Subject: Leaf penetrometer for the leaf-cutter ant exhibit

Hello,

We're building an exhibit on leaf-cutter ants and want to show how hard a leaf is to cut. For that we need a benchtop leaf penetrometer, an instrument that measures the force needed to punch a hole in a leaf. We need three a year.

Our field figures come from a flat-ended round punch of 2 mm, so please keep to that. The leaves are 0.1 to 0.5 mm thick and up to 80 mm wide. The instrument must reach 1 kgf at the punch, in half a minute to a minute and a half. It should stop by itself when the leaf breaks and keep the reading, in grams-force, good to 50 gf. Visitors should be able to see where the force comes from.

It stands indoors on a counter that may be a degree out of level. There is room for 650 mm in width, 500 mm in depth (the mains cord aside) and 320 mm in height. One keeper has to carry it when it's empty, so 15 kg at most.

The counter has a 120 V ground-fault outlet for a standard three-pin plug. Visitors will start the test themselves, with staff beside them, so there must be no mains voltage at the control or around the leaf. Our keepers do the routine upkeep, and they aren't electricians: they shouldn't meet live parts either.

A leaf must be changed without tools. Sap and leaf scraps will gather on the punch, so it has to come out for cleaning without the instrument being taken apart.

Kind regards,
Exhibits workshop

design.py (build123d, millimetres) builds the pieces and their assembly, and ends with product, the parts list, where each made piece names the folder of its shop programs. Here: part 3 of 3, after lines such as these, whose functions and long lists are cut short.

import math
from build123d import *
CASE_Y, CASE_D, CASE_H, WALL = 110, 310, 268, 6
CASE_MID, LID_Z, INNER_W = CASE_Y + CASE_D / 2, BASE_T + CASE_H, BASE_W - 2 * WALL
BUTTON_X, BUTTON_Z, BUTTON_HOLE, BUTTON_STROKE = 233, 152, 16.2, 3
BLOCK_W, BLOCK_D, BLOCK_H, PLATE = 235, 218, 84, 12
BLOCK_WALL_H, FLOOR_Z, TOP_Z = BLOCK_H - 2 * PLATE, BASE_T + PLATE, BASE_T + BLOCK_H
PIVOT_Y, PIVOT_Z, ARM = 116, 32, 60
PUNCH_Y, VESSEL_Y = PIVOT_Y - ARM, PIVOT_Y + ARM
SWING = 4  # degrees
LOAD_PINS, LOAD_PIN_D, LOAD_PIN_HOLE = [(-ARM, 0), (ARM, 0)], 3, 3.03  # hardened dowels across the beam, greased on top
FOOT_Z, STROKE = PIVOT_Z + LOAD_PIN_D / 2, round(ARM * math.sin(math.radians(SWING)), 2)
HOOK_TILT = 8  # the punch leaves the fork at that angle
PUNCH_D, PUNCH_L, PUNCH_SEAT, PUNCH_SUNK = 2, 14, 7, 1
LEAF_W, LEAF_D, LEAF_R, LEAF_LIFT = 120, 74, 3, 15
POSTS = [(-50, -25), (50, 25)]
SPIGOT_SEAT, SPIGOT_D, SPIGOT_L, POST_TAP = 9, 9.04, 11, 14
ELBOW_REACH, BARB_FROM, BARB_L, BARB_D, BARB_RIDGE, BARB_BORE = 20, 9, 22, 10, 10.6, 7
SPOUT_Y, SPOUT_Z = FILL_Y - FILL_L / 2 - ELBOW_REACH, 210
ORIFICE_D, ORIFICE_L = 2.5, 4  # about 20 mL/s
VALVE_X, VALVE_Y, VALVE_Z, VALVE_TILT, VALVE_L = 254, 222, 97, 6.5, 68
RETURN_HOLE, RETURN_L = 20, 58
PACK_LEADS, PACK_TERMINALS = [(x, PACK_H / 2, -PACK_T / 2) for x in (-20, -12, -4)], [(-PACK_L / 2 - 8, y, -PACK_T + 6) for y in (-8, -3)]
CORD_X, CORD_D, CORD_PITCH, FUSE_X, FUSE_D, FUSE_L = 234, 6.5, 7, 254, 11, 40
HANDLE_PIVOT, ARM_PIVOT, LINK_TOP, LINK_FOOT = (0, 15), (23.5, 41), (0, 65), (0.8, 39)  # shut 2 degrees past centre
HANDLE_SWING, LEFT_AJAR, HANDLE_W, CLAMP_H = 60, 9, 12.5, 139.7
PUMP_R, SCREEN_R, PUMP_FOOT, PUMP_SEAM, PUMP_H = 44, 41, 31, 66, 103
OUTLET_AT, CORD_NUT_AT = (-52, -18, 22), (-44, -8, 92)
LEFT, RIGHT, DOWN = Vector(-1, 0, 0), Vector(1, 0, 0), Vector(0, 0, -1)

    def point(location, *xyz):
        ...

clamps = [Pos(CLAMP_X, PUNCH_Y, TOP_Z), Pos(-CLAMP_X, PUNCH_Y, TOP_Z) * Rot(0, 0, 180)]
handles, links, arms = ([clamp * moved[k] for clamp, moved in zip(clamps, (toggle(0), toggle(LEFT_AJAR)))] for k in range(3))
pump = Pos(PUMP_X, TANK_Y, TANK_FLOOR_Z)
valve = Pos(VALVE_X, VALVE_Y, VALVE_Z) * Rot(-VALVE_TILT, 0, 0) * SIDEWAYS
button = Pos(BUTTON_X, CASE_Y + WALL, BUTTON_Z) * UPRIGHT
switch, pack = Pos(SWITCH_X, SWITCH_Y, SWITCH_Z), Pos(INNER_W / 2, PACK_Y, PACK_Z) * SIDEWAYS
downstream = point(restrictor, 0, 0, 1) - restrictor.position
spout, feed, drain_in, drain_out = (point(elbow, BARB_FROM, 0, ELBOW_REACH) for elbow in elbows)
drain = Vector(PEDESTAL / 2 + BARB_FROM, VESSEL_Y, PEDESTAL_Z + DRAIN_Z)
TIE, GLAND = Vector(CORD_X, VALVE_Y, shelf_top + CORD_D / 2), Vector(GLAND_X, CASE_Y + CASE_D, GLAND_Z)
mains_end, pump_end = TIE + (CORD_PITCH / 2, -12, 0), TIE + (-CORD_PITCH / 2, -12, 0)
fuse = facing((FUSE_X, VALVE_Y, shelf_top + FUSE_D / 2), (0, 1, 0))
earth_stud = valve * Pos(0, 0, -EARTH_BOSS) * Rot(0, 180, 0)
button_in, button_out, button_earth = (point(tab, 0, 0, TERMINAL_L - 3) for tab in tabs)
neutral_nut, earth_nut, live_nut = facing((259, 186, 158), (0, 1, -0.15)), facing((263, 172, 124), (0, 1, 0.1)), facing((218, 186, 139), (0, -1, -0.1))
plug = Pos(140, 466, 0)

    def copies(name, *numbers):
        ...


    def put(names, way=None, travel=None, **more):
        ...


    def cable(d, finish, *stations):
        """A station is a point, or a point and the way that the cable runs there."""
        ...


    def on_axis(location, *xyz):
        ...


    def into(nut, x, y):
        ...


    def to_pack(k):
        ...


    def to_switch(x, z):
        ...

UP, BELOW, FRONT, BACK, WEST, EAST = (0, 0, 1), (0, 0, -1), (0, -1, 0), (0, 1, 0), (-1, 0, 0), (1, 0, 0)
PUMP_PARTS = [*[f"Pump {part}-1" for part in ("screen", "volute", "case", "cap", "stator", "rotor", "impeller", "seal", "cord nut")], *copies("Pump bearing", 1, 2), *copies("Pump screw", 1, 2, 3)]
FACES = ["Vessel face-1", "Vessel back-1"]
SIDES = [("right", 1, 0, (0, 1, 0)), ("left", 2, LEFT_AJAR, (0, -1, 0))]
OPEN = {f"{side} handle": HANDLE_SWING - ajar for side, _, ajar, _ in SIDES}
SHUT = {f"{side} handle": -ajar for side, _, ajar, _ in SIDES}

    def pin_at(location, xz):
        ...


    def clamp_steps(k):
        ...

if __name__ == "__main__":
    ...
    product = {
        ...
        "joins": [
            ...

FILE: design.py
            *[[wall, "Tank floor-1", "glue"] for wall in ("Tank side-1", "Tank side-2", "Tank end-1", "Tank return end-1")],
            *[[side, end, "glue"] for side in copies("Tank side", 1, 2) for end in ("Tank end-1", "Tank return end-1")],
            ["Tank floor-1", "Base-1", "rests"], ["Pump screen-1", "Tank floor-1", "rests"],
            ["Tank grommet-1", "Tank return end-1", "press"], ["Return hose-1", "Tank grommet-1", "press"],
            ["Bumper-1", "Block floor-1", "glue"],
            *[[f"Bearing outer ring-{k}", "Pivot block-1", "press"] for k in (1, 2)],
            *[[f"Bearing inner ring-{k}", "Pivot pin-1", "glue"] for k in (1, 2)],  # retaining compound, so that no press force passes through the balls
            *[[f"Pivot clip-{k}", "Pivot pin-1", "snap"] for k in (1, 2)],
            *[[f"Pivot dowel-{k}", "Pivot block-1", "press"] for k in (1, 2)],
            *[[f"Load pin-{k}", "Beam-1", "glue"] for k in (1, 2)],  # retaining compound; the load presses each into its seat
            ["Punch-1", "Punch holder-1", "glue"], ["Ball bush-1", "Rod bush-1", "glue"], ["Rod bush-1", "Block top-1", "press"],
            *[join for k in (1, 2) for join in ([f"Guide post-{k}", "Block top-1", "press"], [f"Plate bush-{k}", "Leaf plate-1", "press"])],
            ["Die-1", "Leaf plate-1", "glue"], ["Guide dowel-1", "Pedestal-1", "glue"], ["Vessel rod-1", "Pedestal-1", "glue"],  # epoxy, which doesn't craze polycarbonate
            *[[f"Terminal-{k + 1}", part, "press"] for k, part in enumerate(2 * ["Button contacts-1"] + ["Button frame-1"])],  # each grips its tab by its own spring
            ["Cord shelf-1", "Valve disc-1", "glue"], ["Cable tie-1", "Cord shelf-1", "tie"], ["Fuse tie-1", "Cord shelf-1", "tie"], ["Fuse tie-1", "Fuse holder-1", "tie"],
            ["Vessel floor-1", "Pedestal-1", "glue"], ["Scale-1", "Vessel face-1", "glue"], ["Overflow chute-1", "Vessel back-1", "glue"],
            *[[part, "Vessel floor-1", "glue"] for part in copies("Vessel slope", 1, 2) + FACES],
            *[[face, slope, "glue"] for face in FACES for slope in copies("Vessel slope", 1, 2)],
            *[[bar, "Vessel cover-1", "glue"] for bar in copies("Long cleat", 1, 2, 3) + copies("Short cleat", 1, 2)],
            *[["Vessel cover-1", face, "rests"] for face in FACES],
            *[[hose, barb, "press"] for hose, barb in (("Spout-1", "Elbow-1"), ("Fill hose-1", "Elbow-2"), ("Fill hose-1", "Restrictor-1"), ("Pump hose-1", "Restrictor-1"),
                                                      ("Pump hose-1", "Pump volute-1"), ("Return hose-1", "Elbow-4"), ("Drain hose-1", "Elbow-3"))],
            *[[f"Hose clip-{k + 1}", f"{hose}-1", "clamp"] for k, hose in enumerate(("Spout", "Fill hose", "Fill hose", "Pump hose", "Pump hose", "Return hose"))],
            *[[clip, "Drain hose-1", "clamp"] for clip in copies("Drain clip", 1, 2)],
        ],
        "joints": [
            {"name": "beam", "type": "hinge", "on": "frame", "moves": "beam", "at": [0, PIVOT_Y, PIVOT_Z], "axis": WEST, "range": [0, SWING], "holds_by": "load"},
            {"name": "vessel", "type": "slide", "on": "frame", "moves": "vessel", "at": [0, VESSEL_Y, TOP_Z], "axis": BELOW, "range": [0, STROKE]},
            {"name": "punch", "type": "slide", "on": "frame", "moves": "punch", "at": [0, PUNCH_Y, TOP_Z - PLATE], "axis": UP, "range": [0, STROKE]},
            {"name": "leaf plate", "type": "slide", "on": "frame", "moves": "leaf plate", "at": [0, PUNCH_Y, TOP_Z], "axis": UP, "range": [0, LEAF_LIFT], "after": OPEN, "holds_by": "hand"},
            # Shut, a clamp locks past centre; at any other angle the friction of its rivet holds it
            *[joint for side, k, ajar, axis in SIDES for joint in (
                {"name": f"{side} handle", "type": "hinge", "on": "frame", "moves": f"{side} handle", "at": pin_at(clamps[k - 1], HANDLE_PIVOT), "axis": axis,
                 "range": [-ajar, HANDLE_SWING - ajar], "holds_by": [f"Clamp handle rivet-{k}", f"Clamp handle-{k}"]},
                {"name": f"{side} link", "type": "hinge", "on": f"{side} handle", "moves": f"{side} link", "at": pin_at(handles[k - 1], LINK_TOP), "axis": axis},
                {"name": f"{side} arm", "type": "hinge", "on": "frame", "moves": f"{side} arm", "at": pin_at(clamps[k - 1], ARM_PIVOT), "axis": axis})],
            {"name": "drain", "type": "hinge", "on": "frame", "moves": "drain lever", "at": [VALVE_X, VALVE_Y, VALVE_Z], "axis": EAST, "range": [0, 90], "holds_by": ["Valve ball-1", "Valve body-1"]},
            {"name": "button", "type": "slide", "on": "frame", "moves": "button", "at": list(button.position), "axis": BACK, "range": [0, BUTTON_STROKE], "holds_by": "hand"},  # its own spring returns it
            {"name": "pump", "type": "hinge", "on": "frame", "moves": "pump rotor", "at": list(point(pump, 0, 0, PUMP_SEAM)), "axis": BELOW},  # clockwise from above, into the volute's outlet
        ],
        "loops": [{"between": [f"{side} link", f"{side} arm"], "at": pin_at(arms[k - 1], LINK_FOOT), "axis": axis} for side, k, _, axis in SIDES],
        "followers": [
            {"joint": "vessel", "between": ["Vessel rod-1", "Load pin-2"], "toward": 1},
            {"joint": "punch", "between": ["Punch holder-1", "Load pin-1"], "toward": -1},  # by its weight; if it sticks, the fork pulls it
        ],
        "stops": [
            {"joint": "beam", "at": 0, "between": ["Beam-1", "Bumper-1"]},
            {"joint": "beam", "at": SWING, "between": ["Beam-1", "Stop screw-1"]},
            {"joint": "leaf plate", "at": 0, "between": ["Leaf plate-1", "Block top-1"]},
            {"joint": "leaf plate", "at": LEAF_LIFT, "between": ["Plate bush-1", "Post washer-1"]},
            *[{"joint": f"{side} handle", "at": -ajar, "between": [f"Clamp link-{k}", f"Clamp arm-{k}"]} for side, k, ajar, _ in SIDES],
            *[{"joint": f"{side} handle", "at": HANDLE_SWING - ajar, "between": [f"Clamp handle-{k}", f"Clamp base-{k}"]} for side, k, ajar, _ in SIDES],
            *[{"joint": "drain", "at": angle, "between": ["Valve ball-1", "Valve body-1"]} for angle in (0, 90)],
            {"joint": "button", "at": 0, "between": ["Button plunger-1", "Button frame-1"]},
            {"joint": "button", "at": BUTTON_STROKE, "between": ["Button cap-1", "Button frame-1"]},
        ],
        "slings": [["Drain hose-1", "frame", "vessel"]],
        "drives": [{"joint": "pump", "by": ["Pump stator-1", "Pump rotor-1"], "rated": 0.016, "peak": 0.025, "speed": 18000, "brake": False}],
        "tools": [{"on": "Punch-1", "at": [0, PUNCH_Y, TOP_Z - PUNCH_SUNK], "payload_kg": 1}],
        # Mains rail: 120 V 60 Hz from a ground-fault outlet, 1.1 A, fused at 2 A. There is no board.
        # The screwed lid guards the fuse and the wire nuts: the plug is pulled before it comes off.
        # Live: mains cord, fuse, relay pack, orange lead, live wire nut, pump cord. Neutral: mains cord, red wire nut, relay pack and pump cord.
        # Earth: mains cord, earth wire nut, pump cord, the button's frame and the valve's body.
        # Control rail: 24 V DC, 20 mA, isolated, from the relay pack: red lead, push button (hold to run), red lead, limit switch (opens at breakthrough), blue lead, relay.
        "cables": [
            cable(CORD_D, "black rubber", (point(plug, 50, 0, 12), EAST), (250, 468, 4), (284, 456, 3.3), (295, 420, 3.3), (296, 350, 3.3), (312, 316, 3.3), (348, 316, 3.3), (394, 336, 3.3), (426, 334, 3.3), (449, 358, 3.3),
                  (446, 400, 3.3), (420, 450, 3.3), (370, 478, 3.3), (250, 495, 3.3), ((95, 500, 8), WEST), (GLAND + (0, 44, 0), FRONT), (GLAND - (0, 12, 0), FRONT), (GLAND + (24, -36, 1), EAST),
                  ((160, 388, 24), EAST), (212, 378, 70), (222, 320, 116), mains_end + (-2, 62, -1), (mains_end + (0, 34, 0), FRONT), (mains_end, FRONT)),
            cable(CORD_D, "black rubber", (point(pump, CORD_NUT_AT[0] - 20, *CORD_NUT_AT[1:]), WEST), point(pump, CORD_NUT_AT[0] - 40, *CORD_NUT_AT[1:]), (15, 322, 104), (-39, 355, 133), (-57, 378, 178),
                  (-38, 383, 215), (19, 383, 227), (84, 375, 210), (133, 355, 171), (179, 320, 136), (212, 285, 133), (pump_end + (0, 34, 0), FRONT), (pump_end, FRONT)),
            cable(2.4, "black plastic", (mains_end + (1.5, 0, 1), FRONT), ((235, 195, 137.5), FRONT), ((244.5, 185, 137.5), EAST), (point(fuse, 0, 0, -FUSE_L / 2 - 7), BACK), on_axis(fuse, 0, 0, -FUSE_L / 2)),
            cable(2.4, "black plastic", on_axis(fuse, 0, 0, FUSE_L / 2), (257, 280, 130), *to_pack(0)),
            cable(2.4, "white plastic", (point(neutral_nut, 0, 1.5, 4), FRONT), (point(neutral_nut, 0, 1.5, -5), FRONT), ((265.5, 170, 150), (0.5, 0, -1)), ((270, 181, 141.5), BACK), (266, 240, 146), (262, 298, 128), *to_pack(1)),
            cable(2.4, "orange plastic", (point(live_nut, 0, -1.3, 4), BACK), (point(live_nut, 0, -1.3, -8), BACK), (208, 240, 128), (222, 285, 117), ((250, 312, 122), (1, 1, 0)), *to_pack(2)),
            cable(2.4, "black plastic", (pump_end + (-1.5, 0, 0.5), FRONT), on_axis(live_nut, 0, 1.3, -1), on_axis(live_nut, 0, 1.3, 4)),
            cable(2, "red plastic", (point(pack, *PACK_TERMINALS[1]) + (0, 4, 0), FRONT), ((250, 282, 67), (-0.6, -1, 0)), (222, 245, 80), (210, 212, 112), (211, 186, 146), ((226, 160, 156), FRONT), (button_in, FRONT)),
            cable(2, "red plastic", (button_out, BACK), ((226, 155, 144), BACK), (226, 172, 131), (214, 186, 116), (207, 190, 100), (200, 188, 88), (174, 170, 76), (135, 165, 88), (105, 180, 96), ((60, 200, 98), WEST), *to_switch(1.2, -1.2)),
            cable(2, "blue plastic", (point(pack, *PACK_TERMINALS[0]) + (0, 4, 0), FRONT), ((248, 282, 62), (-0.8, -1, 0)), (216, 245, 80), (203, 220, 112), ((187, 204, 117), WEST), (131, 198, 101), (85, 202, 102), ((58, 203, 102), WEST), *to_switch(-1.2, 1.2)),
            cable(2.4, "white plastic", (mains_end + (0, 0, 1.8), FRONT), ((239, 181, 148), FRONT), ((248, 167, 156), (1, 0, 0.6)), *into(neutral_nut, 1.3, -1)),
            cable(2.4, "white plastic", (pump_end + (1, 0, 1), FRONT), ((237, 181, 144), FRONT), ((248, 165, 152), (1, 0, 0.6)), *into(neutral_nut, -1.3, -1)),
            cable(2, "green plastic", (mains_end + (0, 0, -1.5), FRONT), ((238, 199, 133.5), FRONT), ((243, 165, 127), FRONT), ((252, 154, 125), EAST), *into(earth_nut, -1.3, -1.3)),
            cable(2, "green plastic", (pump_end + (0, 0, -1.5), FRONT), ((231, 199, 133.5), FRONT), ((240, 164, 125), FRONT), ((252, 151, 124), EAST), *into(earth_nut, 1.3, -1.3)),
            cable(2, "green plastic", (point(earth_stud, 0, 9, 1.8), point(earth_stud, 0, 1, 0) - earth_stud.position), ((234, 210, 121), FRONT), ((243, 165, 121), FRONT), ((252, 154, 121), EAST), *into(earth_nut, -1.3, 1.3)),
            cable(2, "green plastic", (button_earth, EAST), (button_earth + (4, 0, 0), EAST), ((271, 124, 132), (0, 0.5, -1)), (269, 145, 120), *into(earth_nut, 1.3, 1.3)),
        ],
        "order": [
            put("Block floor-1"),
            {"group": "pivot", "steps": [
                put("Beam-1"), put(copies("Load pin", 1, 2), EAST, 12), put("Punch fork-1", UP, 10), put(copies("Fork screw", 1, 2), UP, 12),
                put("Weight carrier-1", UP, 15), put("Carrier strap-1", BELOW, 10), put(copies("Strap screw", 1, 2), UP, 30),
                {"group": "pivot block", "steps": [put("Pivot block-1"), put(copies("Pivot dowel", 1, 2), BELOW, 10)]},
                put("@pivot block", BELOW, 25), put("Pivot pin-1", EAST, 35), put("Pivot spacer-1", WEST, 15), put("Pivot spacer-2", EAST, 15),
                put(["Bearing outer ring-1", "Bearing inner ring-1"], WEST, 10), put(["Bearing outer ring-2", "Bearing inner ring-2"], EAST, 10),
                put(copies("Pivot clip", 1, 2), UP, 15), put("Beam set screw-1", UP, 12),
                *[put(name, way, travel) for k, way in ((1, WEST), (2, EAST)) for name, travel in ((f"Weight stud-{k}", 12), (f"Weight-{k}", 12), (f"Trim disc-{k}", 10), (f"Trim disc-{k + 2}", 10), (f"Weight screw-{k}", 25))]]},
            put("Bumper-1", UP, 10), put("Stop screw-1", UP, 15), put("Stop nut-1", UP, 10),
            put("@pivot", UP, 20), put(copies("Pivot block screw", 1, 2, 3, 4), BELOW, 25),
            put("Block front-1", UP, 10), put(copies("Floor screw", 1, 2), BELOW, 35), put(copies("Block side", 1, 2), UP, 65), put(copies("Floor screw", 3, 4, 5, 6), BELOW, 35),
            {"group": "top", "steps": [
                put("Block top-1"), put("Rod bush-1", UP, 50), put("Ball bush-1", UP, 50),
                put(copies("Guide post", 1, 2), UP, 15), put(copies("Spigot washer", 1, 2), BELOW, 5), put(copies("Post bolt", 1, 2), BELOW, 15)]},
            put("@top", UP, 45), put(copies("Top screw", 1, 2, 3, 4, 5, 6), UP, 35),
            # The punch goes in from above and its foot swings into the fork; it comes out the same way, with only the leaf plate and the guide off
            {"group": "punch", "steps": [put("Punch holder-1"), put("Punch-1", UP, 10)]},
            put("@punch", (0, math.sin(math.radians(HOOK_TILT)), math.cos(math.radians(HOOK_TILT))), 65, turn={"at": [0, PUNCH_Y + LOAD_PIN_D / 2, TOP_Z - PLATE / 2], "axis": WEST, "angle": HOOK_TILT}),
            put("Punch guide-1", UP, 25), put(copies("Guide screw", 1, 2), UP, 15),
            {"group": "leaf plate", "steps": [put("Leaf plate-1"), put(copies("Plate bush", 1, 2), UP, 15)]},
            put("@leaf plate", UP, 30), put("Die-1", UP, 15), put(copies("Post washer", 1, 2), UP, 5), put(copies("Post bolt", 3, 4), UP, 15),
            {"group": "limit switch", "steps": [put("Switch mount-1"), put("Limit switch-1", WEST, 10), put(copies("Switch washer", 1, 2), EAST, 5), put(copies("Switch screw", 1, 2), EAST, 20)]},
            put("@limit switch", UP, 10), put(copies("Mount screw", 1, 2), UP, 25),
            *[step for k in (1, 2) for step in ({"group": f"clamp {k}", "steps": clamp_steps(k)}, put(f"@clamp {k}", UP, 40))],
            put(copies("Clamp washer", *range(1, 9)), UP, 5), put(copies("Clamp screw", *range(1, 9)), UP, 20),
            put("Base-1", BELOW, 10), put(copies("Base screw", 1, 2, 3, 4), BELOW, 25), put(copies("Tank peg", 1, 2, 3, 4), UP, 10),
            {"group": "case", "steps": [
                put("Case right-1"),
                {"group": "valve", "steps": [
                    put(["Valve body-1", "Valve ball-1"]), put("Elbow-3", point(valve, -1, 0, 0) - valve.position, 15), put("Elbow-4", point(valve, 1, 0, 0) - valve.position, 15),
                    put("Earth tag-1", WEST, 5), put("Earth screw-1", WEST, 10), put("Valve disc-1", EAST, 30), put("Valve panel nut-1", EAST, 25)]},
                put("@valve", WEST, 25), put(copies("Disc screw", 1, 2, 3, 4), EAST, 25), put(copies("Disc nut", 1, 2, 3, 4), WEST, 10),
                put(["Valve lever-1", "Valve grip-1"], EAST, 15), put("Lever nut-1", EAST, 12),
                put("Cord shelf-1", WEST, 10), put("Relay pack-1", WEST, 10), put(copies("Pack screw", 1, 2), EAST, 15),
                {"group": "front wall", "steps": [
                    put("Case front-1"), put(["Button frame-1", "Button contacts-1", "Button plunger-1"], BACK, 25), put("Button nut-1", FRONT, 20), put("Button cap-1", FRONT, 12), put(copies("Terminal", 1, 2), BACK, 10), put("Terminal-3", EAST, 10)]},
                put("@front wall", FRONT, 40),
                {"group": "back wall", "steps": [put("Case back-1"), put("Cord gland-1", BACK, 15), put("Gland nut-1", FRONT, 10)]},
                put("@back wall", BACK, 20), put("Case left-1", WEST, 10), put(copies("Corner boss", 1, 2, 3, 4), UP, 15)]},
            put("@case", UP, 240),
            {"group": "tank", "steps": [
                put("Tank side-2"), put(["Tank end-1", "Tank return end-1"], FRONT, 10), put("Tank side-1", FRONT, 10), put("Tank floor-1", BELOW, 10), put("Tank grommet-1", WEST, 12)]},
            put("@tank", path=[[0, 0, 240], [20, 0, 0], [0, 0, 40]]),
            put("Return hose-1", WEST, 60), put("Hose clip-6", along="Return hose-1"), put(PUMP_PARTS, UP, 280),
            {"group": "vessel", "steps": [
                put("Pedestal-1"), put("Guide dowel-1", BELOW, 15), put("Vessel rod-1", BELOW, 15), put("Target screw-1", BELOW, 15), put("Drain barb-1", EAST, 15), put("Vessel floor-1", UP, 10),
                put("Vessel slope-1", WEST, 10), put("Vessel slope-2", EAST, 10), put(FACES, UP, 10), put("Scale-1", FRONT, 10), put("Overflow chute-1", BACK, 10)]},
            put("@vessel", UP, 245),
            {"group": "cover", "steps": [put("Vessel cover-1"), put(copies("Long cleat", 1, 2, 3) + copies("Short cleat", 1, 2), BELOW, 10)]},
            put("@cover", UP, 70),
            put("Drain hose-1", in_place="threaded"), put(copies("Drain clip", 1, 2), along="Drain hose-1"),
            put("Pump hose-1", in_place="threaded"), put(copies("Hose clip", 4, 5), along="Pump hose-1"), put("Restrictor-1", -downstream, 30),
            put("Fill hose-1", in_place="threaded"), put("Hose clip-3", along="Fill hose-1"),
            put(["Fuse holder-1", "Neutral wire nut-1", "Earth wire nut-1", "Live wire nut-1", "Plug-1"], UP, 140), put(["Cable tie-1", "Fuse tie-1"], in_place="tied"),
            # Every hose is clipped while the case is open. The fill hose's loop lets the block be held up to the raised lid for its two screws.
            {"group": "fill block", "steps": [put("Fill block-1"), put("Elbow-1", FRONT, 15), put("Elbow-2", BACK, 15)]},
            put("@fill block", EAST, 25), put("Hose clip-2", along="Fill hose-1"), put("Spout-1", BELOW, 25), put("Hose clip-1", along="Spout-1"),
            put("Lid-1", UP, 10), put(copies("Fill block screw", 1, 2), UP, 20), put(copies("Lid screw", 1, 2, 3, 4), UP, 20),
        ],
        "show": [
            {"move": OPEN, "seconds": 0.9},
            {"move": {"leaf plate": LEAF_LIFT}, "seconds": 0.5},
            {"move": {"leaf plate": 0}, "seconds": 0.5},
            {"move": SHUT, "seconds": 0.9},
            {"move": {"button": BUTTON_STROKE}, "seconds": 0.3},
            {"move": {"pump": 1440, "beam": 1}, "seconds": 1.2, "steady": True},
            {"move": {"pump": 1800, "beam": SWING}, "seconds": 0.4},
            {"move": {"button": 0, "drain": 90}, "seconds": 0.7},
            {"move": {"beam": 0}, "seconds": 0.6},
            {"move": {"drain": 0}, "seconds": 0.6},
        ],
        # What keeps the die centred over the punch
        "tolerances": {
            "Guide post": {"features": [{"at": [SPIGOT_D / 2, 0, -SPIGOT_L / 2], "size": "h7"}]},
            **{name: {"features": [{"at": [x, middle + y, PLATE / 2], "size": "H7", "position": 0.02} for x, y in POSTS]} for name, middle in (("Block top", PUNCH_Y), ("Leaf plate", 0))},
        },
        "carries": [{"on": ["Vessel floor-1"], "newtons": 13}],  # filled to the overflow
        "spec": {
            "grams": 13000,
            "size": [None, None, LID_Z + WALL],
            "volts": 120,
            "watts": 70,
            "work": [{"drive": "beam", "by": "fluid", "out": "punch", "travel": STROKE, "newtons": 9.81}],
            "loads": [{"on": "Punch-1", "newtons": 9.81, "way": BELOW, "at": [0, PUNCH_Y, TOP_Z - PUNCH_SUNK]}],
            "flows": [
                {"of": "water", "bar": 0.2, "in": list(point(pump, 0, 0, 13)), "out": [0, SPOUT_Y, SPOUT_Z + 3], "bore": ORIFICE_D},
                {"of": "water", "bar": 0.01, "in": list(drain + LEFT * (BARB_FROM + 7)), "out": list(drain_out + LEFT * (RETURN_L - 8)), "open": {"drain": 90}, "shut": {"drain": 0}, "bore": BARB_BORE},
                {"of": "water", "bar": 0.01, "in": list(point(valve, -VALVE_L / 2, 0, 0)), "out": list(point(valve, VALVE_L / 2, 0, 0)), "open": {"drain": 90}, "shut": {"drain": 0}, "bore": BARB_BORE},
            ],
        },
    }
